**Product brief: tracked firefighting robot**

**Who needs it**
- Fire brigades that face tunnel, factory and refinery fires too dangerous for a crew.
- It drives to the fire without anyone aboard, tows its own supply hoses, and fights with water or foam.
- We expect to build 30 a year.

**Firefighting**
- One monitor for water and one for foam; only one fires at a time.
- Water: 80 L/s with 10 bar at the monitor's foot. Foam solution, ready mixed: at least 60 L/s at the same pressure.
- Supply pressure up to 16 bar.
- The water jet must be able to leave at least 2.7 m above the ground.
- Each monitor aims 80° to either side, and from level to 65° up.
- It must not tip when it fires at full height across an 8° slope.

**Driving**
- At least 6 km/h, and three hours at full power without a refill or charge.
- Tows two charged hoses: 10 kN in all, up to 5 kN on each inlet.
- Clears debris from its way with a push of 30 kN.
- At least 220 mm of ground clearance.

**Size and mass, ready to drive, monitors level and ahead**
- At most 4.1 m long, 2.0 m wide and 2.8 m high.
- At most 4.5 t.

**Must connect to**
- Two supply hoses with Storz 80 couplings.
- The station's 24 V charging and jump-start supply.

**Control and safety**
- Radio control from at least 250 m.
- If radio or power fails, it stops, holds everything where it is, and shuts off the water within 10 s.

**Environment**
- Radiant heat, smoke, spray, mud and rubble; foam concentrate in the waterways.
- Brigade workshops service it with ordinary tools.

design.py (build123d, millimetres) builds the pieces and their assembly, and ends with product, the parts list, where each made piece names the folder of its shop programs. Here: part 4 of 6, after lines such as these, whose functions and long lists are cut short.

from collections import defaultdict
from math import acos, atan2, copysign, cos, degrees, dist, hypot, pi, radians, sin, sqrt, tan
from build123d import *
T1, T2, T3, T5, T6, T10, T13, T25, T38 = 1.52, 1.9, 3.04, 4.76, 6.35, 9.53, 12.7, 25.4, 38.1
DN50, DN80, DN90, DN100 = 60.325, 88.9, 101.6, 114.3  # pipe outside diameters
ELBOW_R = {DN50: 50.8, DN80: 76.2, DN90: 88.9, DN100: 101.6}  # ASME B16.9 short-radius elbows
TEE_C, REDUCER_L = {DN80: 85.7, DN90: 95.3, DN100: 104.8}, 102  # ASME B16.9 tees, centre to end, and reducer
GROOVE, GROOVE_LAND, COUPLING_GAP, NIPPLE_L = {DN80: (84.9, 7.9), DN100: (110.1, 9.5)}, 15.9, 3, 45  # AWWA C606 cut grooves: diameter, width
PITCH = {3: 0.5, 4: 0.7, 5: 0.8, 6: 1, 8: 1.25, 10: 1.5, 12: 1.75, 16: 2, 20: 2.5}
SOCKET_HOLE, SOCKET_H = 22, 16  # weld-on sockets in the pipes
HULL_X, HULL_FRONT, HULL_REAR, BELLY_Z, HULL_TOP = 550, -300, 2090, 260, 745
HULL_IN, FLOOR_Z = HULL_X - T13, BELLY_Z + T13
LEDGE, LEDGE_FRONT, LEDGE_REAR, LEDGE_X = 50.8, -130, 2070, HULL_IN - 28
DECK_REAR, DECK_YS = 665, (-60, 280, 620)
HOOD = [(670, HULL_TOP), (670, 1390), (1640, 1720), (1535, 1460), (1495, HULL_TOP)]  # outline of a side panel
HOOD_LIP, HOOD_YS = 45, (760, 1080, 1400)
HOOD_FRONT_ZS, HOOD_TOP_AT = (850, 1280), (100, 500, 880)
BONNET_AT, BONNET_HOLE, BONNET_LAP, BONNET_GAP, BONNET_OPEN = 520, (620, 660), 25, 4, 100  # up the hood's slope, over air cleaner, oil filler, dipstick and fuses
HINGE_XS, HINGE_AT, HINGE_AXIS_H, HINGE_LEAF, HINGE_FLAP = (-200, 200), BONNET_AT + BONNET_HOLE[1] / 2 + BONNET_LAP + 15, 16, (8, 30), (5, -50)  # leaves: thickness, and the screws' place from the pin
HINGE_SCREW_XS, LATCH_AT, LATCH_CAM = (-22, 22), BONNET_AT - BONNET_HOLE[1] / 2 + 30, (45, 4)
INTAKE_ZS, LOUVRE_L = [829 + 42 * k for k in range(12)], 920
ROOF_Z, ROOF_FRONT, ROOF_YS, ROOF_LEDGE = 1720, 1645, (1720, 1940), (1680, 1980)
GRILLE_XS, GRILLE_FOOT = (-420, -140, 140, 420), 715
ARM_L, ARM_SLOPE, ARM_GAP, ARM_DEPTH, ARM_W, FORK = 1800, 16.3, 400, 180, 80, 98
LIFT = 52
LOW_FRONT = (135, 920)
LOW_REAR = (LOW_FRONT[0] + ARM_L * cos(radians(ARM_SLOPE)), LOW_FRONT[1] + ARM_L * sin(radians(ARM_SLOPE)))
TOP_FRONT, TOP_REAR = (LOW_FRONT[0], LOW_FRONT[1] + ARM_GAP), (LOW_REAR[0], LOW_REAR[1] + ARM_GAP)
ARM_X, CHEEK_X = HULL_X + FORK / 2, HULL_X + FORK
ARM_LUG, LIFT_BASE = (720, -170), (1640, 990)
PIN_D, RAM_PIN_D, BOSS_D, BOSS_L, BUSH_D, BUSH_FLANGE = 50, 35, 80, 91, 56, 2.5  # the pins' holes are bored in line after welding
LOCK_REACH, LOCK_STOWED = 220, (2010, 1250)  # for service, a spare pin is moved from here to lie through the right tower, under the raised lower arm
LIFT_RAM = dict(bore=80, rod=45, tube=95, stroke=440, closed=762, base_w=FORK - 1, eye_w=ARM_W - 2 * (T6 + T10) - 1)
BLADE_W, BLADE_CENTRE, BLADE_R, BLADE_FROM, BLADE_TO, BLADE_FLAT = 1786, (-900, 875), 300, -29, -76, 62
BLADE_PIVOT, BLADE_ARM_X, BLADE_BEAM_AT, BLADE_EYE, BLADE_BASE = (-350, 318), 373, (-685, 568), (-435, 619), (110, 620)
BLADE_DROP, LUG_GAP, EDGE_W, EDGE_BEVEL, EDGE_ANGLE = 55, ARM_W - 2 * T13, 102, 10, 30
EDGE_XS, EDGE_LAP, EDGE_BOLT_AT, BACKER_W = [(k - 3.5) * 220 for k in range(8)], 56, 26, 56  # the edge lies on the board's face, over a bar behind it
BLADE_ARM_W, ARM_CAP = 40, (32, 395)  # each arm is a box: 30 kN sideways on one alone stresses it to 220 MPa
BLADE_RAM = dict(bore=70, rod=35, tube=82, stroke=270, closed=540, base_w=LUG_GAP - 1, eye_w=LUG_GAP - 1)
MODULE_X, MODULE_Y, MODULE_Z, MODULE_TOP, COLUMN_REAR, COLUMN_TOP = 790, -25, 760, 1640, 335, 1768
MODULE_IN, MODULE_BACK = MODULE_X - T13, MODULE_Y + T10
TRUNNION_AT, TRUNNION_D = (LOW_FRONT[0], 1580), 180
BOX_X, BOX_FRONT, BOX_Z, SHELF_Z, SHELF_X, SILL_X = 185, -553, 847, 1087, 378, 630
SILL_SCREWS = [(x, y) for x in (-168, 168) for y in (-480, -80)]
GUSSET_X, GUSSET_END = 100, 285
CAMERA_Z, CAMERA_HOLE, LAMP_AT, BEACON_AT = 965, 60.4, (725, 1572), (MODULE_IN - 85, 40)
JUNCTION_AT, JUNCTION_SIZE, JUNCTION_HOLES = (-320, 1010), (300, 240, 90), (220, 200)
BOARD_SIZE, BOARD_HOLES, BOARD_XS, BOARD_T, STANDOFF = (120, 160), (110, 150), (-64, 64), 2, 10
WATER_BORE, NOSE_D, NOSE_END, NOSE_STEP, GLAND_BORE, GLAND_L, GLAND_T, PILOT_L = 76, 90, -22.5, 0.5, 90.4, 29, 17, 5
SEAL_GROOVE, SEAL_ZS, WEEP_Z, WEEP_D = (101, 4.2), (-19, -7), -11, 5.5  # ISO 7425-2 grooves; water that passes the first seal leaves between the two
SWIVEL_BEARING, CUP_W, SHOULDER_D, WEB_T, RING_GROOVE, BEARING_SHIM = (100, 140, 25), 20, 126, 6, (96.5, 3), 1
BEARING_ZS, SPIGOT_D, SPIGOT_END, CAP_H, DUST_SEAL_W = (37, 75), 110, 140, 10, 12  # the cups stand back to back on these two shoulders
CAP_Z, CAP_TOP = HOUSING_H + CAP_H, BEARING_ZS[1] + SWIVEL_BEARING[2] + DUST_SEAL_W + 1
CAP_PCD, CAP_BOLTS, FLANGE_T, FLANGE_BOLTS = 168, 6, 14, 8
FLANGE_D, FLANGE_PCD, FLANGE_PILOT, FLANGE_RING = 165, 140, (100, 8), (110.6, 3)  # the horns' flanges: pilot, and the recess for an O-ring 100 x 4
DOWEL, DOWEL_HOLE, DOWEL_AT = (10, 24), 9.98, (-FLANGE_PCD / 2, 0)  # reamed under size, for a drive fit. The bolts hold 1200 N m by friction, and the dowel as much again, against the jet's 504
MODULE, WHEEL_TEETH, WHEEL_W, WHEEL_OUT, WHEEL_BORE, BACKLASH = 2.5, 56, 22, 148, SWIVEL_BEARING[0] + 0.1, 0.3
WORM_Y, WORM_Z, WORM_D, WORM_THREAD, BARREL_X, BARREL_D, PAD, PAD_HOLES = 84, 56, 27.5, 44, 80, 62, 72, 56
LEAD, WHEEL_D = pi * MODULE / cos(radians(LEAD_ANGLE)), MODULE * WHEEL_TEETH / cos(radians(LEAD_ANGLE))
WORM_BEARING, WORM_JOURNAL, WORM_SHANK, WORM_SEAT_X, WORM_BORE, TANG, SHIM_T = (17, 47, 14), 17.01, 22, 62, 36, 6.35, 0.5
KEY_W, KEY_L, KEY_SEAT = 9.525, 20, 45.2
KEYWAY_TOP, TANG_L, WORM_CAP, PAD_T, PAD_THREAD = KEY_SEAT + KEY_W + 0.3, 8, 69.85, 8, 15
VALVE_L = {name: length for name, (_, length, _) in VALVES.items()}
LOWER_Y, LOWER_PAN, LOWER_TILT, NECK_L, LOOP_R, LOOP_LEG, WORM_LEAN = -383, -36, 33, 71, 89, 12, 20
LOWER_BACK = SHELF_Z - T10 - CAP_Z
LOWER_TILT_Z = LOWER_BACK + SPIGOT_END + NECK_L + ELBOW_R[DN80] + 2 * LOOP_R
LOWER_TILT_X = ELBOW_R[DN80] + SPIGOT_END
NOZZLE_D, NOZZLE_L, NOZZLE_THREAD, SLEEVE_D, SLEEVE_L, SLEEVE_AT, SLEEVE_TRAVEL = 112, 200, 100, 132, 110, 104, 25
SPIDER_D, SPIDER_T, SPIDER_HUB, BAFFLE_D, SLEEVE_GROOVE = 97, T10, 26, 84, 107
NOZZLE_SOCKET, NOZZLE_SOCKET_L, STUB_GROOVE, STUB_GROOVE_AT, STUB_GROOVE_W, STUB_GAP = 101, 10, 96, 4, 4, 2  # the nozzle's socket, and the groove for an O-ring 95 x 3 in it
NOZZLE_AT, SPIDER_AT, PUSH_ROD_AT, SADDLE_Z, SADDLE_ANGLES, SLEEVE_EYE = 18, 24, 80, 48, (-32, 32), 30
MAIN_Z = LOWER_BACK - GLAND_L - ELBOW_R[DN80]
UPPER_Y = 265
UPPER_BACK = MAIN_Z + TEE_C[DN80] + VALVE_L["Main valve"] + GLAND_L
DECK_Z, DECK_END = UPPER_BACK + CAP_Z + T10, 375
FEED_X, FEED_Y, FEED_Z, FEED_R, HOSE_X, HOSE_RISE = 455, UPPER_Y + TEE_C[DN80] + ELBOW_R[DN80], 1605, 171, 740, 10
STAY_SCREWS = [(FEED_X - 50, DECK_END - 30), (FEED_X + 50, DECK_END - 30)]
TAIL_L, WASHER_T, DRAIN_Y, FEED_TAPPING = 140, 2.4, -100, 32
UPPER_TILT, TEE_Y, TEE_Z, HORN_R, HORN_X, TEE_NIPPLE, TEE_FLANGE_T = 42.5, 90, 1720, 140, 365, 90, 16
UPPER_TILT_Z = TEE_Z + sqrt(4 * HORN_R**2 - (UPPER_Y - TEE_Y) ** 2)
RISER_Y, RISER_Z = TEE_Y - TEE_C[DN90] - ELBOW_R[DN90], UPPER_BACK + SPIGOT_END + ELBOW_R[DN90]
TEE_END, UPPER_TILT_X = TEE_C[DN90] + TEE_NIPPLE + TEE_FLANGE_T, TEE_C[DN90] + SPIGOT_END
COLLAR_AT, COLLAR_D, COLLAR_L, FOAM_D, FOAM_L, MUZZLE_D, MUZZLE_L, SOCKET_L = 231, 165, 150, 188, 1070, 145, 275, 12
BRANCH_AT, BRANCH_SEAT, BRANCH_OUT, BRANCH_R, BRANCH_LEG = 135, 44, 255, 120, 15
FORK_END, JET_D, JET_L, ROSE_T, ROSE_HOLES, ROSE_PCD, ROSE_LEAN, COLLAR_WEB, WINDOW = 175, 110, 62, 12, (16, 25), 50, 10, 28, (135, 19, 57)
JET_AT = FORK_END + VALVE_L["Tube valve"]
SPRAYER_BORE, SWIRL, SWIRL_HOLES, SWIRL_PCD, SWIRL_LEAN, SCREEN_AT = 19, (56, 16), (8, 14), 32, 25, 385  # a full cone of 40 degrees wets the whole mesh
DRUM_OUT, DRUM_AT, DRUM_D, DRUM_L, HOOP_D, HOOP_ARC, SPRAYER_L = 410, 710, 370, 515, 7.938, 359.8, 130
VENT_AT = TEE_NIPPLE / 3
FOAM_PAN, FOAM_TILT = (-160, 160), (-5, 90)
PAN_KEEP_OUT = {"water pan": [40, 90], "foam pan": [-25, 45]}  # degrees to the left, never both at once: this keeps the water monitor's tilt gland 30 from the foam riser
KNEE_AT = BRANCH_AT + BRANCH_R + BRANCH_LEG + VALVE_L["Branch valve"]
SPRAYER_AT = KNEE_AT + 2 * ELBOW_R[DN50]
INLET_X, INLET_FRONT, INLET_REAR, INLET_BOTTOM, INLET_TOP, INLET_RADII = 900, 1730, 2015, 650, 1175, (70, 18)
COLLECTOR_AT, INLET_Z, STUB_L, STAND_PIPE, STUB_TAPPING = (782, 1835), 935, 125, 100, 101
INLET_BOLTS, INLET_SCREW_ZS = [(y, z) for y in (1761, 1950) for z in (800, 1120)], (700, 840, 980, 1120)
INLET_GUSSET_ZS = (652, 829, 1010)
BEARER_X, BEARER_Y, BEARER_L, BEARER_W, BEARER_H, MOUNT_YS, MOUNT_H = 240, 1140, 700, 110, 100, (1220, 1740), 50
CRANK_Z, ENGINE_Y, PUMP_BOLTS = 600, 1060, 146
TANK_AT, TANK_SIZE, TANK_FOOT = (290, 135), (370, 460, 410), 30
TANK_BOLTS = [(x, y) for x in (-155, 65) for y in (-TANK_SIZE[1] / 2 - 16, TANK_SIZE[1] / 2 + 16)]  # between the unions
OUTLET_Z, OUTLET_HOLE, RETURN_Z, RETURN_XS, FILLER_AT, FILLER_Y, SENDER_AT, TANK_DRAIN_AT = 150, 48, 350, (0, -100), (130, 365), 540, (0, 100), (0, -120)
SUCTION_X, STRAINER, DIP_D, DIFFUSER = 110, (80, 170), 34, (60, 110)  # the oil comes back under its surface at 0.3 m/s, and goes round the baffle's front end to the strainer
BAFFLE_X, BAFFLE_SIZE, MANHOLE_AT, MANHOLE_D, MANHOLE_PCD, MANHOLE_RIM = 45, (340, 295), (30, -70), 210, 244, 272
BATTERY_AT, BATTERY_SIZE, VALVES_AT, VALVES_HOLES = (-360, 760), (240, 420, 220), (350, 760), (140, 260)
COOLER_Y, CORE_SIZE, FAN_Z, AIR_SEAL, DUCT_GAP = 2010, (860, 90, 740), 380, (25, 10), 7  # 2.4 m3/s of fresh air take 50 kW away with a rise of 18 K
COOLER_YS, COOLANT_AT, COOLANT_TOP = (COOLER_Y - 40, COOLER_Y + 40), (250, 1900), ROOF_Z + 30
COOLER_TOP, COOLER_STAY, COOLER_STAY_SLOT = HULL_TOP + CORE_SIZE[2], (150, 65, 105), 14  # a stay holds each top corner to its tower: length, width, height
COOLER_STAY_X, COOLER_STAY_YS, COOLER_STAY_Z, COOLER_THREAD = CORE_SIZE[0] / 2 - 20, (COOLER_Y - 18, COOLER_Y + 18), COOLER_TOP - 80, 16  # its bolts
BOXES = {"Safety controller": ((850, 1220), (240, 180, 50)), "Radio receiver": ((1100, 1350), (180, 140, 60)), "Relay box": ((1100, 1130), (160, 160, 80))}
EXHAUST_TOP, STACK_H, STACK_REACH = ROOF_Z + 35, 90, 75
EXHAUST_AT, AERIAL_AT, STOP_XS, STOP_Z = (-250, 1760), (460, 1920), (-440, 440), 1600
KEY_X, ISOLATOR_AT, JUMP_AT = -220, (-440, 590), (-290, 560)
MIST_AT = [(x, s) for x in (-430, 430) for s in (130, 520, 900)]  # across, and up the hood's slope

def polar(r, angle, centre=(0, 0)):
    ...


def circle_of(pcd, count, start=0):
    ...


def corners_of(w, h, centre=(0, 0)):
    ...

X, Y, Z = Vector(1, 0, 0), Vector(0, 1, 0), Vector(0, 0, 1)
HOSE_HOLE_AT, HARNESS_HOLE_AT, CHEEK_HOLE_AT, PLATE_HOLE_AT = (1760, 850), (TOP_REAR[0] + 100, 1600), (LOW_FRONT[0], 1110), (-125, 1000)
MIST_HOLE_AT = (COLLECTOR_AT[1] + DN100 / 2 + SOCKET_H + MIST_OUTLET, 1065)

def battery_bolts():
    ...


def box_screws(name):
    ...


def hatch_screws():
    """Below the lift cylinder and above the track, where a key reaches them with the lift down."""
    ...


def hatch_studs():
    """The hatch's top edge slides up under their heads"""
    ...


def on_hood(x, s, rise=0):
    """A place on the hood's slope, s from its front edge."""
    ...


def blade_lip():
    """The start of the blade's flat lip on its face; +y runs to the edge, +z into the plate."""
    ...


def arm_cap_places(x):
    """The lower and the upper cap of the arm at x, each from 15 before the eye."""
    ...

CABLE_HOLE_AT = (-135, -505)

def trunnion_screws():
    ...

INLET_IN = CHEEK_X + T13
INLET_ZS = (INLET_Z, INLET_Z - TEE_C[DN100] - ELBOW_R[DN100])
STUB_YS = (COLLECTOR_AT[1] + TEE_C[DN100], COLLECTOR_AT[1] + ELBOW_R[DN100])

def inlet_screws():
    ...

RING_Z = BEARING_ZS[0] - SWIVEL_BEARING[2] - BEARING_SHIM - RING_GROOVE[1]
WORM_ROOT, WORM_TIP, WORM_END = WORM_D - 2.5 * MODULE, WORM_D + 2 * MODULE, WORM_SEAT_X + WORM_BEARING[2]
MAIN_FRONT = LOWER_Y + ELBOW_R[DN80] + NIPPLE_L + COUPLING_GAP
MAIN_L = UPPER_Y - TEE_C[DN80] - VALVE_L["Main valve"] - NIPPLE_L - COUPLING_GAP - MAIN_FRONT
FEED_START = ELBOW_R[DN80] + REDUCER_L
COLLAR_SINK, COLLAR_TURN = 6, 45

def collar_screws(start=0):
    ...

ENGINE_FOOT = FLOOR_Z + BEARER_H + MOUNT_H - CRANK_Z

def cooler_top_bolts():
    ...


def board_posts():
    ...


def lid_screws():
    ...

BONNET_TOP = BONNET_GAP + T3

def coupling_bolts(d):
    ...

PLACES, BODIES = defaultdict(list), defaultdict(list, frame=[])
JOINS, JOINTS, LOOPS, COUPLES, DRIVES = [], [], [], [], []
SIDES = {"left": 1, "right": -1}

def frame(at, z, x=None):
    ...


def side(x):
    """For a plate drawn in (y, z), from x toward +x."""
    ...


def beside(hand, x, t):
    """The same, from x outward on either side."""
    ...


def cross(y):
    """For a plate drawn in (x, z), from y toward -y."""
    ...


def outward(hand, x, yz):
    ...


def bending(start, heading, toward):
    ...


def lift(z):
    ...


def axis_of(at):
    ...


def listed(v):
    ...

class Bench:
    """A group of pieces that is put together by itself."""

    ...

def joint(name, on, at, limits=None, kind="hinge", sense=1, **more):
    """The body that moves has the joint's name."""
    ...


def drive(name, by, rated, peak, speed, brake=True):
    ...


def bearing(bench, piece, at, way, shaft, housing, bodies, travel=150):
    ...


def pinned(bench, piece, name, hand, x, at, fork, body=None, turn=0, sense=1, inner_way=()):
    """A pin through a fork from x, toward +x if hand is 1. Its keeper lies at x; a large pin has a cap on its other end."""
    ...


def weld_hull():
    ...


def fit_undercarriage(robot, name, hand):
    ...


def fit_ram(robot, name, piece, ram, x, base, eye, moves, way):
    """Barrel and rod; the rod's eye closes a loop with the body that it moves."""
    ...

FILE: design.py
def fit_blade(robot):
    blade = Bench("blade", "blade")
    boards = {hand: blade.put(f"{name.title()} mouldboard", Pos(), X * hand) for name, hand in SIDES.items()}
    JOINS.append([*boards.values(), "weld"])
    backer = blade.push("Edge backer", blade_lip() * lift(T6), weld=list(boards.values()))
    spine = Bench("blade spine", "blade")
    beam = spine.put("Blade beam", frame((T13 - BLADE_W / 2, *BLADE_BEAM_AT), X))
    bosses = {}
    for hand, board in boards.items():
        slip_on = lambda piece, x, t: spine.put(piece, beside(hand, x, t), X * hand, 950, weld=[beam, board, backer])
        slip_on("Blade ram lug", LUG_GAP / 2, T13)
        plates = [slip_on("Blade arm", x, T10) for x in (BLADE_ARM_X - BLADE_ARM_W / 2, BLADE_ARM_X + BLADE_ARM_W / 2 - T10)]
        bosses[hand] = spine.push("Blade boss", outward(hand, BLADE_ARM_X, BLADE_PIVOT), weld=plates)
        for at in arm_cap_places(hand * BLADE_ARM_X):
            spine.push("Blade arm cap", at, weld=plates)
        slip_on("Blade rib", BLADE_W / 2 - T13, T13)
    blade.take(spine, Vector(0, *polar(1, -53)))
    for hand, boss_copy in bosses.items():
        for way in (1, -1):
            blade.push("Blade bush", frame((hand * BLADE_ARM_X, *BLADE_PIVOT), X * way) * lift(LUG_GAP / 2 - BUSH_FLANGE - 0.5), 40, press=boss_copy)
    edge, spots = blade_lip() * Pos(0, BLADE_FLAT - EDGE_LAP, -T13), [(x, 0) for x in EDGE_XS]
    blade.push("Cutting edge", edge, 100, sense=-1)
    blade.screw("Plough bolt M12x50", edge * Pos(0, EDGE_BOLT_AT) * Rot(180, 0, 0), spots)
    blade.screw("Nut M12", edge * Pos(0, EDGE_BOLT_AT, 2 * T13 + T6), spots)
    robot.take(blade, -Y)
    for hand in SIDES.values():
        pinned(robot, "Short pin", "blade", hand, hand * (BLADE_ARM_X - ARM_W / 2), BLADE_PIVOT, ARM_W)
    pinned(robot, "Short pin", "blade eye", 1, -ARM_W / 2, BLADE_EYE, ARM_W, "blade")
    joint("blade", "frame", frame((0, *BLADE_PIVOT), X), (0, BLADE_DROP))


PLUS_POST = Vector(BATTERY_AT[0] + 80, BATTERY_AT[1] + BATTERY_SIZE[1] / 2 - 40, FLOOR_Z + BATTERY_SIZE[2])


def fit_engine_bay(robot):
    unit = fit_ram(robot, "blade", "Blade", BLADE_RAM, 0, BLADE_BASE, BLADE_EYE, "blade", -Y)
    drive("blade", unit, 9000, 10000, 14)  # at its own relief valve's 210 bar the rod side gives 10.6 kN m on the least lever, 175 with the edge on the ground
    pinned(robot, "Short pin", "blade base", 1, -ARM_W / 2, BLADE_BASE, ARM_W)
    w, l, h = TANK_SIZE
    for name, hand in (("fuel tank", 1), ("oil tank", -1)):
        tank, at = Bench(name, "frame"), Pos(hand * TANK_AT[0], TANK_AT[1], FLOOR_Z)
        base = tank.put("Tank base", at)
        tank.push("Tank drain", at * Pos(*TANK_DRAIN_AT), 30, sense=-1, weld=base)
        shell, suction = tank.put("Tank shell" if hand > 0 else "Oil tank shell", at, weld=base), at * frame((SUCTION_X, l / 2, OUTLET_Z), Y)
        if hand > 0:
            tank.put("Fuel pickup", at * bending((0, l / 2, OUTLET_Z), Y, Z), weld=shell)
            tank.thread_in(Y * -40, X * 300)
        else:
            tank.put("Tank baffle", at * side(BAFFLE_X) * Pos(l / 2 - T3, T5), X, weld=[base, shell])
            tank.push("Suction union", suction, weld=shell)
        for x in RETURN_XS:
            if hand > 0:
                tank.push("Tank union", at * frame((x, l / 2, RETURN_Z), Y), weld=shell)
            else:
                tank.put("Return pipe", at * bending((x, l / 2, RETURN_Z), Y, Z), weld=shell)
                tank.thread_in(Y * -40, X * -300)
        for way in (1, -1):
            tank.put("Tank end", at * beside(way, w / 2 - T3, T3), X * way, weld=[base, shell])
        tank.put("Filler neck", at * bending((FILLER_AT[0], l / 2, FILLER_AT[1]), Y, Z), Y, weld=shell)
        tank.put("Level sender", at * Pos(*SENDER_AT, h), travel=h, weld=shell)
        if hand < 0:
            manhole = at * Pos(*MANHOLE_AT, h)
            tank.push("Manhole ring", manhole, weld=shell)
            tank.put("Suction strainer", suction)
            tank.thread_in(Y * (MANHOLE_AT[1] - l / 2 + T3 + STRAINER[1] / 2), Z * (RETURN_Z - OUTLET_Z), X * (MANHOLE_AT[0] - SUCTION_X), Z * 200)
            tank.push("Manhole gasket", manhole * lift(T10), 20)
            tank.push("Manhole cover", manhole * lift(T10 + WASHER_T), 20)
            tank.screw("Bolt M8x16", manhole * lift(T10 + WASHER_T + T5), circle_of(MANHOLE_PCD, 8))
        robot.take(tank)
        robot.screw("Bolt M10x16", at * lift(T5), TANK_BOLTS)
    robot.put("Battery fuse", Pos(PLUS_POST), travel=40, clamp=robot.put("Battery", Pos(*BATTERY_AT, FLOOR_Z), travel=600))
    robot.put("Battery strap", Pos(*BATTERY_AT, FLOOR_Z), travel=600)
    robot.screw("Bolt M10x16", lift(FLOOR_Z + T3), battery_bolts())
    robot.put("Valve block", Pos(*VALVES_AT, FLOOR_Z), travel=600)
    robot.screw("Bolt M10x25", lift(FLOOR_Z + 12), corners_of(*VALVES_HOLES, VALVES_AT))
    jump = frame((JUMP_AT[0], HULL_REAR, JUMP_AT[1]), Y)
    robot.push("Jump socket", jump)
    robot.push("Camera nut", jump * Rot(180, 0, 0) * lift(T13), 60)
    robot.thread_in(Y * -300, Z * 1800)
    feet = [(x, y) for x in (-BEARER_X, BEARER_X) for y in MOUNT_YS]
    robot.screw("Engine mount", lift(FLOOR_Z + BEARER_H), feet)
    pack, crank = Bench("power pack", "frame"), Pos(0, ENGINE_Y, CRANK_Z)
    pack.put("Engine", crank)
    pack.put("Pump stack", crank, -Y)
    pack.screw("Bolt M12x40", crank * cross(-16), ((-PUMP_BOLTS / 2, 0), (PUMP_BOLTS / 2, 0)))
    pack.put("Silencer set", crank)
    pack.screw("Bolt M10x25", crank * lift(478), corners_of(100, 400, (0, 420)))
    robot.take(pack, Z, 1700)
    robot.screw("Nut M12", lift(CRANK_Z + ENGINE_FOOT + 14), feet, singly=True, way_out=lambda at: (X * copysign(95 if at.Y < 1500 else 180, at.X), Z * 1800))
    robot.put("Cooler pack", Pos(0, COOLER_Y, HULL_TOP), Y)
    robot.screw("Bolt M8x16", lift(HULL_TOP + 6), [(x, y) for x in (-LEDGE_X, LEDGE_X) for y in COOLER_YS])
    top = Pos(0, COOLER_Y, COOLER_TOP)
    for hand in SIDES.values():
        robot.put("Cooler stay", top * Rot(0, 0, 90 - 90 * hand), Y)
        for y in COOLER_STAY_YS:
            robot.screw("Bolt M8x16", frame((hand * (HULL_IN - T5), y, COOLER_STAY_Z), X * -hand))
    robot.screw("Bolt M8x16", top * lift(T5), cooler_top_bolts())


def arm_frame(x, front):
    return side(x) * Pos(*front) * Rot(0, 0, ARM_SLOPE)


LIFT_EYE = tuple((arm_frame(0, LOW_FRONT) * Pos(*ARM_LUG)).position)[1:]


def fit_arms(robot, name, hand):
    low = "lift" if hand > 0 else "right lower arm"
    unit = fit_ram(robot, f"{name} lift", "Lift", LIFT_RAM, hand * ARM_X, LIFT_BASE, LIFT_EYE, low, Vector(0, -1, 0.2).normalized())
    pinned(robot, "Ram base pin", "lift base", hand, hand * HULL_IN, LIFT_BASE, FORK + 2 * T13)
    for level, body, front, rear in (("Lower", low, LOW_FRONT, LOW_REAR), ("Upper", f"{name} upper arm", TOP_FRONT, TOP_REAR)):
        arm, at = Bench(f"{name} {level.lower()} arm", body), arm_frame(hand * ARM_X, front)
        plates = [arm.put(f"{level} arm side", at * lift(-ARM_W / 2))]
        webs = [arm.put("Arm web", at * frame((200, y, 0), Y, Z), X, weld=plates) for y in (4 - ARM_DEPTH / 2, ARM_DEPTH / 2 - 4 - T6)]
        plates.append(arm.push(f"{level} arm side", at * lift(ARM_W / 2 - T6), weld=webs))
        for plate, z in zip(plates, (T6 - ARM_W / 2, ARM_W / 2 - T6 - T10)) if level == "Lower" else ():
            arm.put("Lug doubler", at * Pos(*ARM_LUG, z), -Z, 150, weld=plate)
        bosses = {s: arm.push("Arm boss", at * Pos(s, 0), weld=plates) for s in (0, ARM_L)}
        for s, boss_copy in bosses.items():
            for flip in (0, 180):
                arm.push("Arm bush", at * Pos(s, 0) * Rot(flip, 0, 0) * lift(BOSS_L / 2), 50, press=boss_copy)
        robot.take(arm, Z, 900)
        pinned(robot, "Tower pin", "tower", hand, hand * HULL_IN, rear, FORK + 2 * T13)
        joint(body, "frame", frame((hand * ARM_X, *rear), -X), (0, LIFT))
        if body != "lift":
            LOOPS.append({"between": [body, "module"], "at": [hand * ARM_X, *front], "axis": [1, 0, 0]})
    pinned(robot, "Short pin", "lift eye", -hand, hand * (ARM_X + ARM_W / 2), LIFT_EYE, ARM_W, low, ARM_SLOPE, -1)
    if hand < 0:
        pinned(robot, "Ram base pin", "lock", 1, -CHEEK_X - T13, LOCK_STOWED, FORK + 2 * T13, sense=-1)
    else:
        joint("module", "lift", frame((ARM_X, *LOW_FRONT), X), (0, LIFT))
        drive("lift", unit, 48000, 52000, 10)


def fit_bonnet(hood, sheet):
    lid, top = Bench("bonnet", "bonnet"), lambda x, s: on_hood(x, s, T3)
    screws = lambda leaf: [(x + dx, leaf[1]) for x in HINGE_XS for dx in HINGE_SCREW_XS]
    pins, latch = top(0, HINGE_AT), top(0, LATCH_AT)
    panel = lid.put("Bonnet", top(0, BONNET_AT) * lift(BONNET_GAP))
    for bench, plate, leaf, under in ((lid, panel, HINGE_FLAP, BONNET_GAP), (hood, sheet, HINGE_LEAF, -T3)):
        for p in screws(leaf):
            bench.push("Clinch nut", pins * Pos(*p, under) * Rot(180, 0, 0), 10, press=plate)
    hinges = [[lid.place("Hinge flap", top(x, HINGE_AT)), lid.place("Hinge leaf", top(x, HINGE_AT), "frame")] for x in HINGE_XS]
    for unit in hinges:
        lid.step(unit, axis_of(pins), 60)
    lid.screw("Screw M6x12", pins * lift(BONNET_TOP + HINGE_FLAP[0]), screws(HINGE_FLAP))
    lid.step(lock := [lid.place("Latch handle", latch, "bonnet latch"), lid.place("Latch body", latch)], axis_of(latch), 60)
    lid.push("Stop button nut", latch * lift(BONNET_GAP) * Rot(180, 0, 0), 30)
    hood.push("Bonnet seal", top(0, BONNET_AT), 20, glue=sheet)
    hood.take(lid, axis_of(pins), 100)
    hood.screw("Screw M6x16", pins * lift(HINGE_LEAF[0]), screws(HINGE_LEAF))
    hood.push("Latch cam", latch, 30, "bonnet latch", -1)
    hood.screw("Screw M6x10", latch * lift(-T3 - LATCH_CAM[1]) * Rot(180, 0, 0), body="bonnet latch")
    joint("bonnet", "frame", frame((pins * lift(HINGE_AXIS_H)).position, -X), (0, BONNET_OPEN), after={"bonnet latch": 90}, holds_by=hinges[0])
    joint("bonnet latch", "bonnet", latch, (0, 90), holds_by=lock)


def fit_covers(robot):
    deck = Bench("deck", "frame")
    deck.put("Deck", Pos())
    deck.push("Battery isolator", Pos(*ISOLATOR_AT, HULL_TOP), sense=-1)
    deck.push("Stop button nut", Pos(*ISOLATOR_AT, HULL_TOP + T3), 60)
    robot.take(deck, Z, 1400)
    robot.screw("Bolt M8x16", lift(HULL_TOP + T3), [(x, y) for x in (-LEDGE_X, LEDGE_X) for y in DECK_YS])
    rear, back = Bench("rear cover", "frame"), frame((0, HULL_REAR, STOP_Z), Y)
    grille = rear.put("Rear cover", Pos())
    rear.push("Cooler seal", frame((0, HULL_REAR, HULL_TOP + (CORE_SIZE[2] + 6) / 2), -Y), glue=grille)
    for piece, nut, x in (("Camera", "Camera nut", 0), ("Key switch", "Stop button nut", KEY_X), *(("Stop button", "Stop button nut", x) for x in STOP_XS)):
        rear.push(piece, back * Pos(x, 0, T3))
        rear.push(nut, back * Pos(x, 0) * Rot(180, 0, 0), 60)
    robot.take(rear)
    robot.thread_in(Z * 40, Y * 600)
    robot.screw("Bolt M8x16", lift(ROOF_Z + T3), [(x, y) for x in (-LEDGE_X, LEDGE_X) for y in ROOF_YS])
    robot.screw("Bolt M8x16", frame((0, HULL_REAR + T3, GRILLE_FOOT), Y), [(x, 0) for x in GRILLE_XS])
    robot.put("Tail pipe", Pos(*EXHAUST_AT, EXHAUST_TOP), clamp="Silencer set-1")
    robot.put("Aerial", Pos(*AERIAL_AT, ROOF_Z + T3))
    robot.screw("Nut M16", frame((*AERIAL_AT, ROOF_Z), -Z))
    for name, hand in SIDES.items():
        panel = Bench(f"{name} hood side", "frame")
        sheet, inside = panel.put(f"{name.title()} hood side", Pos()), hand * (HULL_IN - 1 - T3)
        nuts = [frame((inside, *p), X * -hand) for p in hatch_screws()] + [frame((hand * LEDGE_X, HOOD[0][0] + T3, z), Y) for z in HOOD_FRONT_ZS]
        for at in nuts + [on_hood(hand * LEDGE_X, s, -T3) * Rot(180, 0, 0) for s in HOOD_TOP_AT]:
            panel.push("Clinch nut", at, 10, press=sheet)
        panel.screw("Hatch stud", outward(hand, HULL_IN - 1, (0, 0)), [(y, hand * z) for y, z in hatch_studs()])
        panel.screw("Nut M6", frame((inside, 0, 0), X * -hand), [(y, -hand * z) for y, z in hatch_studs()])
        panel.put("Service hatch", beside(hand, HULL_IN - 1, T3), -Z)
        panel.thread_in(Z * -22, X * hand * 12, Z * -200)
        panel.screw("Screw M6x10", outward(hand, HULL_IN - 1 + T3, (0, 0)), [(y, hand * z) for y, z in hatch_screws()])
        for unit, (at, _) in BOXES.items() if hand < 0 else ():
            for p in box_screws(unit):
                panel.push("Clinch stud", side(inside - T3) * Pos(*p), 20, sense=-1, press=sheet)
            panel.put(unit, side(inside) * Pos(*at), X)
            panel.screw("Nut M6", side(inside + 4), box_screws(unit))
        robot.take(panel, Vector(0, -0.5, 1).normalized(), 1400)
        robot.screw("Bolt M8x16", lift(HULL_TOP + T3), [(hand * LEDGE_X, y) for y in HOOD_YS], singly=True, way_out=lambda at: (X * -hand * 110, Z * 1500))
    hood = Bench("hood", "frame")
    sheet = hood.put("Hood", Pos())
    for z in INTAKE_ZS:
        hood.put("Hood louvre", Pos(0, HOOD[0][0] - T3, z), -Y, 60, weld=sheet)
    for spot in MIST_AT:
        hood.push("Mist head", on_hood(*spot, T3))
        hood.screw("Nut M16", on_hood(*spot) * Rot(180, 0, 0))
    fit_bonnet(hood, sheet)
    robot.take(hood, Z, 1400)
    robot.screw("Screw M6x10", cross(HOOD[0][0] - T3), [(x, z) for x in (-LEDGE_X, LEDGE_X) for z in HOOD_FRONT_ZS])
    robot.screw("Screw M6x10", on_hood(0, 0, T3), [(x, s) for x in (-LEDGE_X, LEDGE_X) for s in HOOD_TOP_AT])


def fit_coupling(bench, d, at, pipes, then=()):
    """Both halves of a flexible grooved coupling, about the middle of the gap; its bolts lie along y. then: the way on, where the room is tight."""
    name = "Hose coupling" if d == DN100 else "Pipe coupling"
    for half in (at, at * Rot(0, 0, 180)):
        bench.put(name, half, half.y_axis.direction, 75, clamp=pipes)
        if then:
            bench.thread_in(half.y_axis.direction * 40, *then)
    for piece, way in (("Bolt M10x45", 1), ("Nut M10", -1)):
        bench.screw(piece, at * frame((0, way * 16, 0), Y * way), coupling_bolts(d), singly=True, way_out=lambda _: then)


def fit_hose_end(bench, at, pipe_copy, way_on):
    """The feed hose comes crimped on its tails, and is coupled to the pipe that ends a gap before at."""
    end, middle = Bench(f"hose end {len(PLACES['Hose tail']) + 1}", bench.body), at * lift(-COUPLING_GAP / 2)
    tail = end.put("Hose tail", at)
    end.push("Hose ferrule", at, crimp=tail)
    bench.push("Hose gasket", middle, 40)
    bench.take(end, axis_of(at), 40)
    fit_coupling(bench, DN100, middle, [pipe_copy, tail], way_on)


INLET_TAIL = Pos(*COLLECTOR_AT, INLET_Z + TEE_C[DN100] + STAND_PIPE + COUPLING_GAP)


def fit_inlet(robot):
    collector, centre, c = Bench("collector", "frame"), Vector(*COLLECTOR_AT, INLET_Z), TEE_C[DN100]
    fork = collector.put("Tee DN100", frame(centre, -X, Z))
    turn = collector.put("Elbow DN100", bending(centre - Z * c, -Z, Y), -Z, weld=fork)
    stand = collector.put("Stand pipe", Pos(centre + Z * c), weld=fork)
    tap = frame((centre.X, centre.Y + DN100 / 2, MIST_HOLE_AT[1]), Y, Z)
    collector.push("Pipe socket", tap, 10, weld=stand)
    mouths = [frame((centre.X, y, z), Y, -Z) for y, z in zip(STUB_YS, INLET_ZS)]
    stubs = [collector.push("Inlet stub", at, weld=before) for at, before in zip(mouths, (fork, turn))]
    holder = Bench("inlet", "frame")
    bracket = holder.put("Inlet bracket", Pos(), weld=stubs)
    for z in INLET_GUSSET_ZS:
        holder.put("Inlet gusset", lift(z), weld=bracket)
        holder.thread_in(Y * -60, X * 300)
    holder.take(collector, -Y, 400)
    for at, stub, valve in zip(mouths, stubs, ("Relief valve", "Drain valve")):
        holder.push("Pipe socket", under := at * frame((DN100 / 2, 0, STUB_TAPPING), X), 10, weld=stub)
        holder.push("Inlet coupling", at * lift(STUB_L) * Rot(0, 0, 90), weld=stub)
        holder.push(valve, under * lift(SOCKET_H), 20)
    holder.push("Hose grommet", frame((INLET_IN + T6, *MIST_HOLE_AT), X), 10, press=bracket)
    holder.push("Mist valve", tap * lift(SOCKET_H), 20)
    robot.take(holder, X)
    robot.screw("Bolt M10x20", side(INLET_IN + T6), INLET_BOLTS, singly=True)


def fit_feed_hose(robot):
    fit_hose_end(robot, INLET_TAIL * Rot(0, 0, -90), "Stand pipe-1", (Z * 180, X * 12, Z * 900))
    robot.body = "module"
    fit_hose_end(robot, MODULE_TAIL, "Feed nipple-1", (HOSE_WAY * 600,))
    robot.body = "frame"
    cover = Bench("inlet cover", "frame")
    shell = cover.put("Inlet cover", Pos())
    cover.put("Inlet lid", lift(INLET_TOP - T2), weld=shell)
    robot.take(cover, X, 400)
    for at, way in inlet_screws():
        robot.screw("Screw M6x10", frame(at, way))


def dress_spigot(bench, at, spigot, fixed, moving, driven=True):
    """The cap lies on the press's table while it takes its bearing, then the seal. A sleeve on the cone presses them onto the spigot from its nose; the wheel's keys follow."""
    table = Bench(f"swivel cap {len(PLACES['Swivel cap']) + 1}", fixed)
    cap = table.put("Swivel cap", at)
    bearing(table, "Swivel bearing", at * lift(BEARING_ZS[1]), axis_of(at), spigot, cap, (moving, fixed), 60)
    table.push("Dust seal", at * lift(CAP_TOP - DUST_SEAL_W), 20, press=cap)
    bench.take(table, -axis_of(at), 140)
    for way in (1, -1) if driven else ():
        bench.push("Key", at * frame((way * KEY_SEAT, 0, WORM_Z), X * way, Z), 20, moving)


def close_swivel(bench, at, spigot, housing, fixed, moving, bolts="Bolt M8x25", plate=0, **how):
    """The cap is bolted down; the inner bearing follows from the back, with a shim that is chosen to take out the play."""
    bench.screw(bolts, at * lift(CAP_Z + plate), circle_of(CAP_PCD, CAP_BOLTS), fixed, True, **how)
    bearing(bench, "Swivel bearing", at * lift(BEARING_ZS[0]) * Rot(180, 0, 0), -axis_of(at), spigot, housing, (moving, fixed), 60)
    bench.push("Bearing shim", at * lift(RING_Z + RING_GROOVE[1]), 40, moving, -1)
    bench.push("Retaining ring", at * lift(RING_Z), 40, moving, -1, snap=spigot)

def fit_housing(bench, name, at, spigot, fixed, limits, motor, end, sense=1):
    """The gear is built by itself, with the wheel centred on a mandrel: the worm is screwed in past its teeth, and each bearing is pressed on against an anvil at the barrel's other,
    open end. Then it slides over the spigot and its keys. end: the side of the motor, along the housing's x."""
    dress_spigot(bench, at, spigot, fixed, name)
    body, on_deck = f"{name} worm", motor == "Pan"
    gear, shaft = Bench(f"{name} housing", fixed), at * frame((0, WORM_Y, WORM_Z), X * end, Y)
    ends = (shaft, shaft * Rot(180, 0, 0))
    pad, far = (seat * lift(BARREL_X) for seat in ends)
    housing = gear.put("Worm housing", at)
    wheel = gear.push("Worm wheel", at, 70, name)
    gear.step([worm := gear.place("Worm", shaft, body)], axis_of(pad), 160, lead=round(LEAD, 4), at=listed(shaft.position))
    for seat in ends[::-1]:
        bearing(gear, "Worm bearing", seat * lift(WORM_SEAT_X), axis_of(seat), worm, [], (body, fixed), 40)
    gear.push("Worm shim", ends[1] * lift(WORM_END), 20)  # chosen to take out the end play
    gear.push("Worm cap", far, 30)
    gear.screw("Screw M6x20", far * lift(PAD_T), corners_of(PAD_HOLES, PAD_HOLES))
    gear.screw("Grease nipple", far * lift(PAD_T))
    bench.take(gear, -axis_of(at), 125)
    past_riser = lambda at: (X * copysign(150, at.X), Y * 600) if name == "foam pan" and at.Y < UPPER_Y - 1 else ()
    past_valves = lambda at: (Z * 60, Y * 600) if name == "foam tilt" and at.Z > UPPER_TILT_Z + 60 else ()
    close_swivel(bench, at, spigot, housing, fixed, name, *(("Bolt M8x35", T10) if on_deck else ()), way_out=past_riser if on_deck else past_valves)
    unit = [bench.place(f"{motor} gearbox", pad, fixed), bench.place(f"{motor} motor", pad * Rot(0, 0, 180 if sense < 0 else 0), fixed), bench.place(f"{motor} shaft", pad, body)]
    bench.step(unit, axis_of(pad), 20)
    across = at.y_axis.direction
    past_motor = lambda spot: (across * copysign(25, (spot - pad.position).dot(across)), Z * -600) if on_deck else ()
    bench.screw("Screw M6x20", pad * lift(PAD_T), corners_of(PAD_HOLES, PAD_HOLES), fixed, True, past_motor)
    joint(name, fixed, at * lift(WORM_Z), limits, sense=sense)
    joint(body, fixed, shaft, sense=end)
    COUPLES.append({"follows": body, "drive": name, "ratio": sense * WHEEL_TEETH, "between": [worm, wheel]})
    drive(name, unit[1:], *((225, 400, 24) if on_deck else (450, 600, 9)))


def weeping(at):
    """A gland on its swivel, with the weep hole on the lower side."""
    return at * Rot(0, 0, 180 * (at.y_axis.direction.Z > 0.1))


def seal_flange(bench, at):
    for z in SEAL_ZS:
        bench.push("Rotary seal", at * lift(z), 30)


def bolt_flange(bench, at, **how):
    bench.screw("Bolt M8x30", at * Rot(180, 0, 0) * lift(GLAND_T), circle_of(CAP_PCD, FLANGE_BOLTS, 22.5), singly=True, **how)


def fit_valve(bench, name, label, at, opened, **joins):
    middle = at * lift(VALVE_L[label] / 2)
    unit = [bench.place(label, at, **joins), bench.place(f"{label} disc", middle * Rot(opened, 0, 0), name)]
    bench.step(unit, axis_of(at))
    joint(name, bench.body, middle * Rot(0, 90, 0), (-opened, 90 - opened))
    drive(name, unit, 30, 50, 15, brake=False)
    return unit[0]


LOWER_SEAT, UPPER_SEAT = frame((0, LOWER_Y, LOWER_BACK), Z, Y), frame((0, UPPER_Y, UPPER_BACK), Z, X)
LOWER_TURRET = Pos(0, LOWER_Y, 0) * Rot(0, 0, LOWER_PAN)
LOWER_BARREL = LOWER_TURRET * lift(LOWER_TILT_Z) * Rot(-LOWER_TILT, 0, 0)
LOWER_TILT_SEAT = LOWER_TURRET * frame((LOWER_TILT_X, 0, LOWER_TILT_Z), -X, Vector(0, *polar(1, -WORM_LEAN)))
UPPER_BARREL = Pos(0, UPPER_Y, UPPER_TILT_Z) * Rot(-UPPER_TILT, 0, 0)
UPPER_TILT_SEATS = {hand: frame((hand * UPPER_TILT_X, UPPER_Y, UPPER_TILT_Z), X * -hand, Y) for hand in SIDES.values()}


def along(barrel, s, out=0):
    """On a barrel, s from its tilt axis: z points the way it fires, x to its upper side."""
    return barrel * frame((0, -s, out), -Y, Z)


NOZZLE = along(LOWER_BARREL, ELBOW_R[DN80] + NOZZLE_AT)


def build_water_monitor():
    monitor, r = Bench("water monitor", "water pan"), ELBOW_R[DN80]
    spigot = monitor.put("Spigot", LOWER_SEAT)
    foot = LOWER_BACK + SPIGOT_END
    neck = monitor.put("Monitor neck", LOWER_TURRET * lift(foot), weld=spigot)
    knee = monitor.put("Red elbow DN80", LOWER_TURRET * bending(Z * (foot + NECK_L), Z, X), weld=neck)
    across = -axis_of(LOWER_TILT_SEAT)
    loop = monitor.put("Monitor loop", LOWER_TURRET * bending((r, 0, foot + NECK_L + r), X, Z), across, weld=knee)
    monitor.push("Pilot flange", weeping(LOWER_TILT_SEAT), weld=loop)
    seal_flange(monitor, LOWER_TILT_SEAT)
    barrel = Bench("water barrel", "water tilt")
    trunnion = barrel.put("Spigot", LOWER_TILT_SEAT)
    outlet = barrel.put("Red elbow DN80", LOWER_BARREL * bending(X * r, -X, -Y), -across, weld=trunnion)
    barrel.push("Nozzle stub", along(LOWER_BARREL, r), weld=outlet)
    fit_housing(barrel, "water tilt", LOWER_TILT_SEAT, trunnion, "water pan", (-15 - LOWER_TILT, 75 - LOWER_TILT), "Tilt", -1)
    barrel.push("Nozzle O-ring", NOZZLE * lift(STUB_GROOVE_AT + STUB_GROOVE_W / 2), 40)
    nozzle = Bench("nozzle", "water tilt")
    nozzle.put("Nozzle body", NOZZLE)
    nozzle.push("Sleeve O-ring", NOZZLE * lift(NOZZLE_L - 22), 40)
    sleeve = Bench("sleeve", "pattern")
    sleeve.push("Sleeve band", NOZZLE * lift(SLEEVE_AT + SLEEVE_L - 4), glue=sleeve.put("Pattern sleeve", NOZZLE * lift(SLEEVE_AT)))
    nozzle.take(sleeve, axis_of(NOZZLE), 150)
    nozzle.push("Nozzle spider", NOZZLE * lift(SPIDER_AT), 50, sense=-1)
    nozzle.push("Nozzle stem", NOZZLE * lift(SPIDER_AT + SPIDER_T), 250)
    nozzle.screw("Screw M10x25", NOZZLE * lift(SPIDER_AT) * Rot(180, 0, 0))
    barrel.take(nozzle, axis_of(NOZZLE), 60)
    unit = [barrel.place("Pattern actuator", NOZZLE), barrel.place("Pattern motor", NOZZLE), barrel.place("Pattern rod", NOZZLE, "pattern")]
    barrel.step(unit, NOZZLE.x_axis.direction, 100)
    for a in SADDLE_ANGLES:
        barrel.screw("Screw M6x16", NOZZLE * frame((*polar(NOZZLE_D / 2 + 11, a), SADDLE_Z), polar(1, a), Z))
    barrel.screw("Screw M6x25", NOZZLE * frame((PUSH_ROD_AT + 3, 0, SLEEVE_AT + SLEEVE_EYE), X), body="pattern")
    joint("pattern", "water tilt", NOZZLE, (-SLEEVE_TRAVEL, 0), "slide")
    drive("pattern", unit[::2], 750, 1000, 10)
    monitor.take(barrel, -across, 400)
    bolt_flange(monitor, LOWER_TILT_SEAT)
    return monitor, spigot


def build_foam_barrel():
    barrel, r, ahead = Bench("foam barrel", "foam tilt"), ELBOW_R[DN50], axis_of(along(UPPER_BARREL, 0))
    up = UPPER_BARREL.z_axis.direction
    fork = barrel.put("Tee DN90", UPPER_BARREL * Rot(180, 0, 0))
    spigots = {hand: barrel.put("Spigot", at, X * hand, weld=fork) for hand, at in UPPER_TILT_SEATS.items()}
    last = barrel.push("Foam fork", along(UPPER_BARREL, TEE_C[DN90]), weld=fork)
    barrel.push("Foam jet", along(UPPER_BARREL, JET_AT), weld=fit_valve(barrel, "tube valve", "Tube valve", along(UPPER_BARREL, FORK_END) * Rot(0, 0, 90), 90, weld=last))
    last = barrel.put("Branch bend", UPPER_BARREL * bending((0, -BRANCH_AT, BRANCH_SEAT), Z, -Y), up, weld=last)
    last = fit_valve(barrel, "drum valve", "Branch valve", along(UPPER_BARREL, KNEE_AT - VALVE_L["Branch valve"], BRANCH_OUT) * Rot(0, 0, 90), 0, weld=last)
    knee = barrel.put("Elbow DN50", UPPER_BARREL * bending((0, -KNEE_AT, BRANCH_OUT), -Y, Z), ahead, weld=last)
    last = barrel.push("Branch nipple", UPPER_BARREL * Pos(0, -KNEE_AT - r, BRANCH_OUT + r), weld=knee)
    last = barrel.put("Elbow DN50", UPPER_BARREL * bending((0, -KNEE_AT - r, DRUM_OUT - r), Z, -Y), up, weld=last)
    foot = along(UPPER_BARREL, SPRAYER_AT, DRUM_OUT)
    head = Bench("sprayer", "foam tilt")
    sprayer = head.put("Drum sprayer", foot, weld=last)
    head.push("Swirl insert", foot * lift(SWIRL[1] / 2), 30, sense=-1, weld=sprayer)
    barrel.take(head, ahead)
    stays = [barrel.put("Drum stay", foot * Rot(0, 0, a) * cross(T3 / 2), ahead, weld=sprayer) for a in (0, 120, 240)]
    drum, mouth = Bench("drum", "foam tilt"), along(UPPER_BARREL, DRUM_AT, DRUM_OUT)
    shell = drum.put("Drum", mouth, weld=stays)
    drum.push("Drum mesh", mouth * lift(SCREEN_AT - 0.8), SCREEN_AT + 10, sense=-1, weld=drum.push("Drum screen", mouth * lift(SCREEN_AT), weld=shell))
    for z in (HOOP_D, DRUM_L - 50, DRUM_L - HOOP_D / 2):
        drum.push("Drum hoop", mouth * lift(z), 600, weld=shell)
    barrel.take(drum, ahead)
    barrel.put("Drum strut", along(UPPER_BARREL, 0) * cross(T3 / 2), -up, 60, weld=[knee, shell])
    fit_housing(barrel, "foam tilt", UPPER_TILT_SEATS[-1], spigots[-1], "foam pan", [a - UPPER_TILT for a in FOAM_TILT], "Tilt", 1, -1)
    idle = UPPER_TILT_SEATS[1]
    dress_spigot(barrel, idle, spigots[1], "foam pan", "foam tilt", False)
    close_swivel(barrel, idle, spigots[1], barrel.push("Idle housing", idle, 120, "foam pan", -1), "foam pan", "foam tilt")
    tube, seat = Bench("foam tube", "foam tilt"), along(UPPER_BARREL, COLLAR_AT)
    collar = tube.put("Foam collar", seat * Rot(0, 0, COLLAR_TURN))
    shell = tube.push("Foam tube", seat * lift(COLLAR_L), weld=collar)
    tube.push("Foam muzzle", seat * lift(COLLAR_L + FOAM_L), weld=shell)
    barrel.take(tube, ahead, 1100)
    for way, z in collar_screws(COLLAR_TURN):
        barrel.screw("Screw M8x30", seat * frame(way * (COLLAR_D / 2 - COLLAR_SINK) + Z * z, way, Z))
    return barrel


def build_foam_monitor():
    monitor, r, c = Bench("foam monitor", "foam pan"), ELBOW_R[DN90], TEE_C[DN90]
    spigot = monitor.put("Spigot", UPPER_SEAT)
    last = monitor.put("Elbow DN90", bending((0, UPPER_Y, RISER_Z - r), Z, -Y), weld=spigot)
    foot = monitor.push("Riser foot", frame((0, UPPER_Y - r, RISER_Z), -Y), weld=last)
    last = monitor.put("Elbow DN90", bending((0, RISER_Y + r, RISER_Z), -Y, Z), -Y, weld=foot)
    riser = monitor.put("Riser pipe", Pos(0, RISER_Y, RISER_Z + r), weld=last)
    last = monitor.put("Elbow DN90", bending((0, RISER_Y, TEE_Z - r), Z, Y), weld=riser)
    fork = monitor.put("Tee DN90", frame((0, TEE_Y, TEE_Z), -Z), Y, weld=last)
    monitor.put("Riser web", side(-T6 / 2), Vector(0, 1, 0), 400, weld=[foot, riser])
    faces = {hand: frame((hand * TEE_END, TEE_Y, TEE_Z), X * -hand) for hand in SIDES.values()}
    flanges = {}
    for hand, face in faces.items():
        nipple = monitor.push("Vent nipple" if hand > 0 else "Tee nipple", frame((hand * c, TEE_Y, TEE_Z), X * hand, Z), weld=fork)
        flanges[hand] = monitor.push("Tee flange", face, sense=-1, weld=nipple)
    vent = Pos(c + VENT_AT, TEE_Y, TEE_Z + DN90 / 2)
    monitor.push("Pipe socket", vent, 10, weld="Vent nipple-1")
    monitor.push("Vent cock", vent * lift(SOCKET_H), 20)
    for name, hand in SIDES.items():
        horn, seat, back = Bench(f"{name} horn", "foam pan"), UPPER_TILT_SEATS[hand], faces[hand] * lift(-FLANGE_T)
        start = back.position
        bend = horn.put("Horn bend", bending(start, X * hand, Vector(0, UPPER_Y - TEE_Y, UPPER_TILT_Z - TEE_Z).normalized()))
        flange = horn.push("Horn flange", back, weld=bend)
        horn.push("Pilot flange", weeping(seat), weld=bend)
        seal_flange(horn, seat)
        horn.push("Flange O-ring", faces[hand] * lift(FLANGE_RING[1] / 2), 20)
        monitor.take(horn, X * hand, 100)
        for piece, z in (("Washer M8", 0), ("Bolt M8x30", 1.6)):
            monitor.screw(piece, back * Rot(180, 0, 0) * lift(z), circle_of(FLANGE_PCD, FLANGE_BOLTS, 22.5), singly=True)
        if hand > 0:
            monitor.take(build_foam_barrel(), -X, 30)
        bolt_flange(monitor, seat)
        monitor.push("Flange dowel", faces[hand] * Pos(*DOWEL_AT, -DOWEL[1] / 2), 30, sense=-1, press=[flange, flanges[hand]])
    return monitor, spigot


def weld_module():
    module = Bench("module", "module")
    front = module.put("Front plate", cross(MODULE_BACK))
    deck = module.put("Monitor deck", lift(DECK_Z - T10), Y, 500, weld=front)
    grommets = [("Plate grommet", frame((PLATE_HOLE_AT[0], MODULE_BACK, PLATE_HOLE_AT[1]), Y), front)]
    for hand in SIDES.values():
        module.put("Deck gusset", beside(hand, GUSSET_X, T10), -Z, weld=[front, deck])
        inner = module.put("Module cheek", beside(hand, HULL_IN, T13), X * hand, weld=[front, deck])
        cheek = module.put("Module cheek", beside(hand, CHEEK_X, T13), X * hand, weld=front)
        grommets += [("Harness grommet", frame((hand * x, *CHEEK_HOLE_AT), X * hand * way), plate) for x, way, plate in ((HULL_IN, -1, inner), (CHEEK_X + T13, 1, cheek))]
        back = module.put("Column back", cross(COLUMN_REAR - 5) * Pos(hand * (MODULE_IN + CHEEK_X + T13) / 2, MODULE_Z), Y, weld=cheek)
        column = module.put("Column", beside(hand, MODULE_IN, T13), X * hand, weld=[front, back])
        module.put("Lamp visor", Pos(hand * BEACON_AT[0], BEACON_AT[1] - 55, MODULE_TOP), weld=[front, column])
    box = [module.put("Box side", beside(hand, BOX_X - T5, T5) * Pos((MODULE_Y + BOX_FRONT + T5) / 2, BOX_Z), -Y, weld=front) for hand in SIDES.values()]
    box.append(module.put("Box face", cross(BOX_FRONT + T5), -Y, weld=box))
    shelf = module.put("Monitor shelf", lift(SHELF_Z - T10), weld=[front, *box])
    module.put("Box sill", lift(BOX_Z - T10), -Z, weld=[front, *box])
    for piece, at, plate in [*grommets, ("Cable grommet", Pos(*CABLE_HOLE_AT, SHELF_Z), shelf)]:
        module.push(piece, at, 20, press=plate)
    return module


def weld_water_main():
    """Two weldments, one on each pan swivel, and the main pipe between them."""
    main, r, c, valve_y = Bench("water main", "module"), ELBOW_R[DN80], TEE_C[DN80], UPPER_Y - TEE_C[DN80] - VALVE_L["Main valve"]
    last = main.put("Pilot flange", LOWER_SEAT)
    last = main.put("Elbow DN80", bending((0, LOWER_Y, MAIN_Z + r), -Z, Y), -Z, weld=last)
    front = main.push("Main nipple", frame((0, LOWER_Y + r, MAIN_Z), Y), weld=last)
    gaps = [frame((0, y, MAIN_Z), Y, -X) for y in (MAIN_FRONT - COUPLING_GAP / 2, MAIN_FRONT + MAIN_L + COUPLING_GAP / 2)]
    main.push("Pipe gasket", gaps[0], 40)
    spool = main.push("Main pipe", frame((0, MAIN_FRONT, MAIN_Z), Y, -Z))
    main.push("Pipe socket", drain := frame((0, DRAIN_Y, MAIN_Z - DN80 / 2), -Z), 10, weld=spool)
    main.push("Drain valve", drain * lift(SOCKET_H), 20)
    main.push("Pipe gasket", gaps[1], 40)
    feed = Bench("feed", "module")
    rear = feed.put("Main nipple", frame((0, valve_y, MAIN_Z), -Y))
    last = fit_valve(feed, "water valve", "Main valve", frame((0, valve_y, MAIN_Z), Y), 90, weld=rear)
    fork = feed.put("Tee DN80", frame((0, UPPER_Y, MAIN_Z), X), Y, weld=last)
    last = fit_valve(feed, "foam valve", "Main valve", Pos(0, UPPER_Y, MAIN_Z + c), 0, weld=fork)
    feed.put("Pilot flange", UPPER_SEAT, weld=last)
    last = feed.put("Elbow DN80", bending((0, UPPER_Y + c, MAIN_Z), Y, X), Y, weld=fork)
    last = feed.push("Reducer", frame((r, FEED_Y, MAIN_Z), X), weld=last)
    riser = feed.put("Feed pipe", bending((FEED_START, FEED_Y, MAIN_Z), X, Z), X, weld=last)
    for way, piece in ((1, "Pressure transmitter"), (-1, "Drain valve")):
        feed.push("Pipe socket", tap := frame((FEED_START + FEED_TAPPING, FEED_Y, MAIN_Z + way * DN100 / 2), Z * way), 10, weld=riser)
        feed.push(piece, tap * lift(SOCKET_H), 20)
    last = feed.put("Elbow DN100", bending((HOSE_X - ELBOW_R[DN100], FEED_Y, FEED_Z), X, HOSE_WAY), X, weld=riser)
    feed.push("Feed nipple", MODULE_TAIL * lift(-NIPPLE_L - COUPLING_GAP), weld=last)
    feed.put("Feed stay", lift(DECK_Z - T10 - T6), -Y, 100, weld=riser)
    main.take(feed, Y, 100)
    for gap, nipple in zip(gaps, (front, rear)):
        fit_coupling(main, DN80, gap, [spool, nipple])
    for seat in (LOWER_SEAT, UPPER_SEAT):
        seal_flange(main, seat)
    return main


HOSE_WAY = Vector(0, *polar(1, HOSE_RISE))
MODULE_TAIL = frame(Vector(HOSE_X, FEED_Y, FEED_Z) + HOSE_WAY * (ELBOW_R[DN100] + NIPPLE_L + COUPLING_GAP), HOSE_WAY, -X)
JUNCTION = frame((JUNCTION_AT[0], MODULE_BACK, JUNCTION_AT[1]), Y)


def build_module():
    module = weld_module()
    eye = frame((0, BOX_FRONT, CAMERA_Z), -Y)
    module.push("Camera", eye)
    module.push("Camera nut", eye * Rot(180, 0, 0) * lift(T5), 60)
    for hand in SIDES.values():
        lamp = frame((hand * LAMP_AT[0], MODULE_Y, LAMP_AT[1]), -Y)
        module.step([module.place("Work lamp", lamp), module.place("Lamp lens", lamp)], -Y)
        module.screw("Nut M12", lamp * Rot(180, 0, 0) * lift(T10))
        module.push("Trunnion cap", cap := outward(hand, MODULE_X, TRUNNION_AT))
        module.screw("Screw M8x16", cap * lift(T6), trunnion_screws())
    module.put("Beacon", Pos(*BEACON_AT, MODULE_TOP + T5))
    module.screw("Nut M12", frame((*BEACON_AT, MODULE_TOP), -Z))
    module.push("Junction box", JUNCTION)
    module.screw("Sealing washer", JUNCTION * lift(4), corners_of(*JUNCTION_HOLES))
    module.screw("Screw M6x12", JUNCTION * lift(5), corners_of(*JUNCTION_HOLES))
    for x in BOARD_XS:
        module.push("Drive board", JUNCTION * Pos(x, 0, 4 + STANDOFF))
    module.screw("Screw M3x8", JUNCTION * lift(4 + STANDOFF + BOARD_T), board_posts())
    module.push("Junction lid", JUNCTION * lift(JUNCTION_SIZE[2]))
    module.screw("Screw M6x16", JUNCTION * lift(JUNCTION_SIZE[2] + 5), lid_screws())
    for name, (monitor, spigot), seat, limits, end in (("water pan", build_water_monitor(), LOWER_SEAT, (-90 - LOWER_PAN, 90 - LOWER_PAN), 1), ("foam pan", build_foam_monitor(), UPPER_SEAT, FOAM_PAN, -1)):
        module.take(monitor, Z, 150)
        fit_housing(module, name, seat, spigot, "module", limits, "Pan", end)
    next(j for j in JOINTS if j["name"] == "water pan")["after"] = {"foam pan": PAN_KEEP_OUT["foam pan"][0]}  # for its last 50 degrees to the left the foam riser must stand aside
    module.take(weld_water_main())
    module.thread_in(Z * -40, Y * 20, Z * -900)
    for seat in (LOWER_SEAT, UPPER_SEAT):
        bolt_flange(module, seat, way_out=lambda at: (X * copysign(60, at.X), Z * -600) if abs(at.X) < 40 and LOWER_Y < at.Y < UPPER_Y else ())
    module.screw("Bolt M10x16", frame((0, 0, DECK_Z - T10 - T6), -Z), [(x, -y) for x, y in STAY_SCREWS])
    module.put("Box floor", lift(BOX_Z - T10), -Z)
    module.screw("Bolt M8x12", frame((0, 0, BOX_Z - T10 - T3), -Z), [(x, -y) for x, y in SILL_SCREWS])
    return module


def build_robot():
    robot = Bench("robot", "frame")
    robot.take(weld_hull())
    for name, hand in SIDES.items():
        fit_undercarriage(robot, name, hand)
    fit_engine_bay(robot)
    fit_blade(robot)
    for name, hand in SIDES.items():
        fit_arms(robot, name, hand)
    fit_inlet(robot)
    fit_covers(robot)
    robot.take(build_module(), Z, 1500)
    for hand in SIDES.values():
        for front in (LOW_FRONT, TOP_FRONT):
            pinned(robot, "Module pin", "module", hand, hand * HULL_IN, front, MODULE_X - HULL_IN, "module", inner_way=(X * -hand * (170 if front == TOP_FRONT else 5), Y * 410, Z * 2500))
    fit_feed_hose(robot)
    return robot.steps


# The pieces

RED, GREY, DARK, BLACK, WHITE, BLUE_BLACK = "#c4161c paint", "#66665e paint", "#33322f paint", "black paint", "#eeebe6 paint", "#262d3a paint"
S235, S355, STAINLESS, ALLOY = "mild steel S235", "structural steel S355", "stainless steel 304", "aluminium 6061-T6"
MADE = {
    (S355, RED): "Hull side, Belly plate, Tail plate, Tow eye, Blade lug, Ram post, Drive ring, Drive rib, Inner tower cheek, Outer tower cheek, Tower back, Tower foot, Battery stop",
    (S235, RED): "Nose plate, Cross beam, Left ledge, Right ledge, Roof ledge, Engine bearer, Tower tie, Deck, Left hood side, Right hood side, Hood, Hood louvre, Rear cover",
    (S235, "#b9b9b4 paint"): "Service hatch",
    (S235, BLACK): "Tank shell, Oil tank shell, Tank end, Tank base, Tank baffle, Manhole ring, Manhole cover, Battery strap, Lamp visor, Cooler stay",
    (S355, DARK): "Frame side, Roller rail, Frame top, Frame bulkhead, Frame web, Slide block, Slide plate, Yoke arm, Yoke plate, Wheel hub, Idler disc, Roller disc, Upper arm side, Lower arm side, Arm web, Lug doubler, Arm boss, Column, Column back",
    (S235, GREY): "Grease cover, Box face, Box side, Box floor",
    (S355, GREY): "Front plate, Module cheek, Monitor deck, Deck gusset, Monitor shelf, Box sill",
    (S355, BLUE_BLACK): "Left mouldboard, Right mouldboard, Blade rib, Blade arm, Blade arm cap, Blade ram lug, Blade beam, Blade boss, Edge backer",
    ("wear steel 450 HB", BLUE_BLACK): "Cutting edge",
    ("steel C45", DARK): "Sprocket",
    ("alloy steel 42CrMo4", "zinc steel"): "Wheel axle, Module pin, Tower pin, Ram base pin, Short pin",
    (S235, "zinc steel"): "Wheel collar, Pin cap, Pin keeper, Trunnion cap",
    (S235, WHITE): "Inlet cover, Inlet lid",
    (STAINLESS, "stainless steel"): "Inlet bracket, Inlet gusset, Inlet stub, Stand pipe, Hose tail, Main pipe, Main nipple, Feed pipe, Feed nipple, Feed stay, Swirl insert, Monitor neck, Nozzle spider, Nozzle stem, Sleeve band, Drum, Drum hoop, Drum screen, Drum strut",
    (STAINLESS, RED): "Spigot, Pilot flange, Tee flange, Horn flange, Monitor loop, Nozzle stub, Riser foot, Riser pipe, Riser web, Tee nipple, Vent nipple, Horn bend, Foam fork, Foam jet, Branch bend, Branch nipple, Drum sprayer",
    (STAINLESS, BLACK): "Drum stay",
    ("aluminium A356", RED): "Worm housing",
    (ALLOY, RED): "Idle housing, Swivel cap, Worm cap",
    (ALLOY, "#1c1c1e anodised"): "Nozzle body, Pattern sleeve",
    (ALLOY, WHITE): "Foam collar, Foam muzzle",
    ("aluminium 5052-H32", WHITE): "Foam tube",
    ("aluminium 5052-H32", RED): "Bonnet",
    ("FR4", "green"): "Drive board",
}
FASTENERS = {"Bolt": "ISO4017", "Screw": "ISO4762", "Nut": "ISO4032", "Washer": "ISO7089"}


def thread(d, start, end, male=False, pitch=None):
    return {"male": male, "d": d, "pitch": pitch or PITCH[d], "from": list(start), "to": list(end)}


def bought(name, material, finish, grams, *threads):
    return {"bought": name, "material": material, "finish": finish, "grams": grams, **({"threads": list(threads)} if threads else {})}
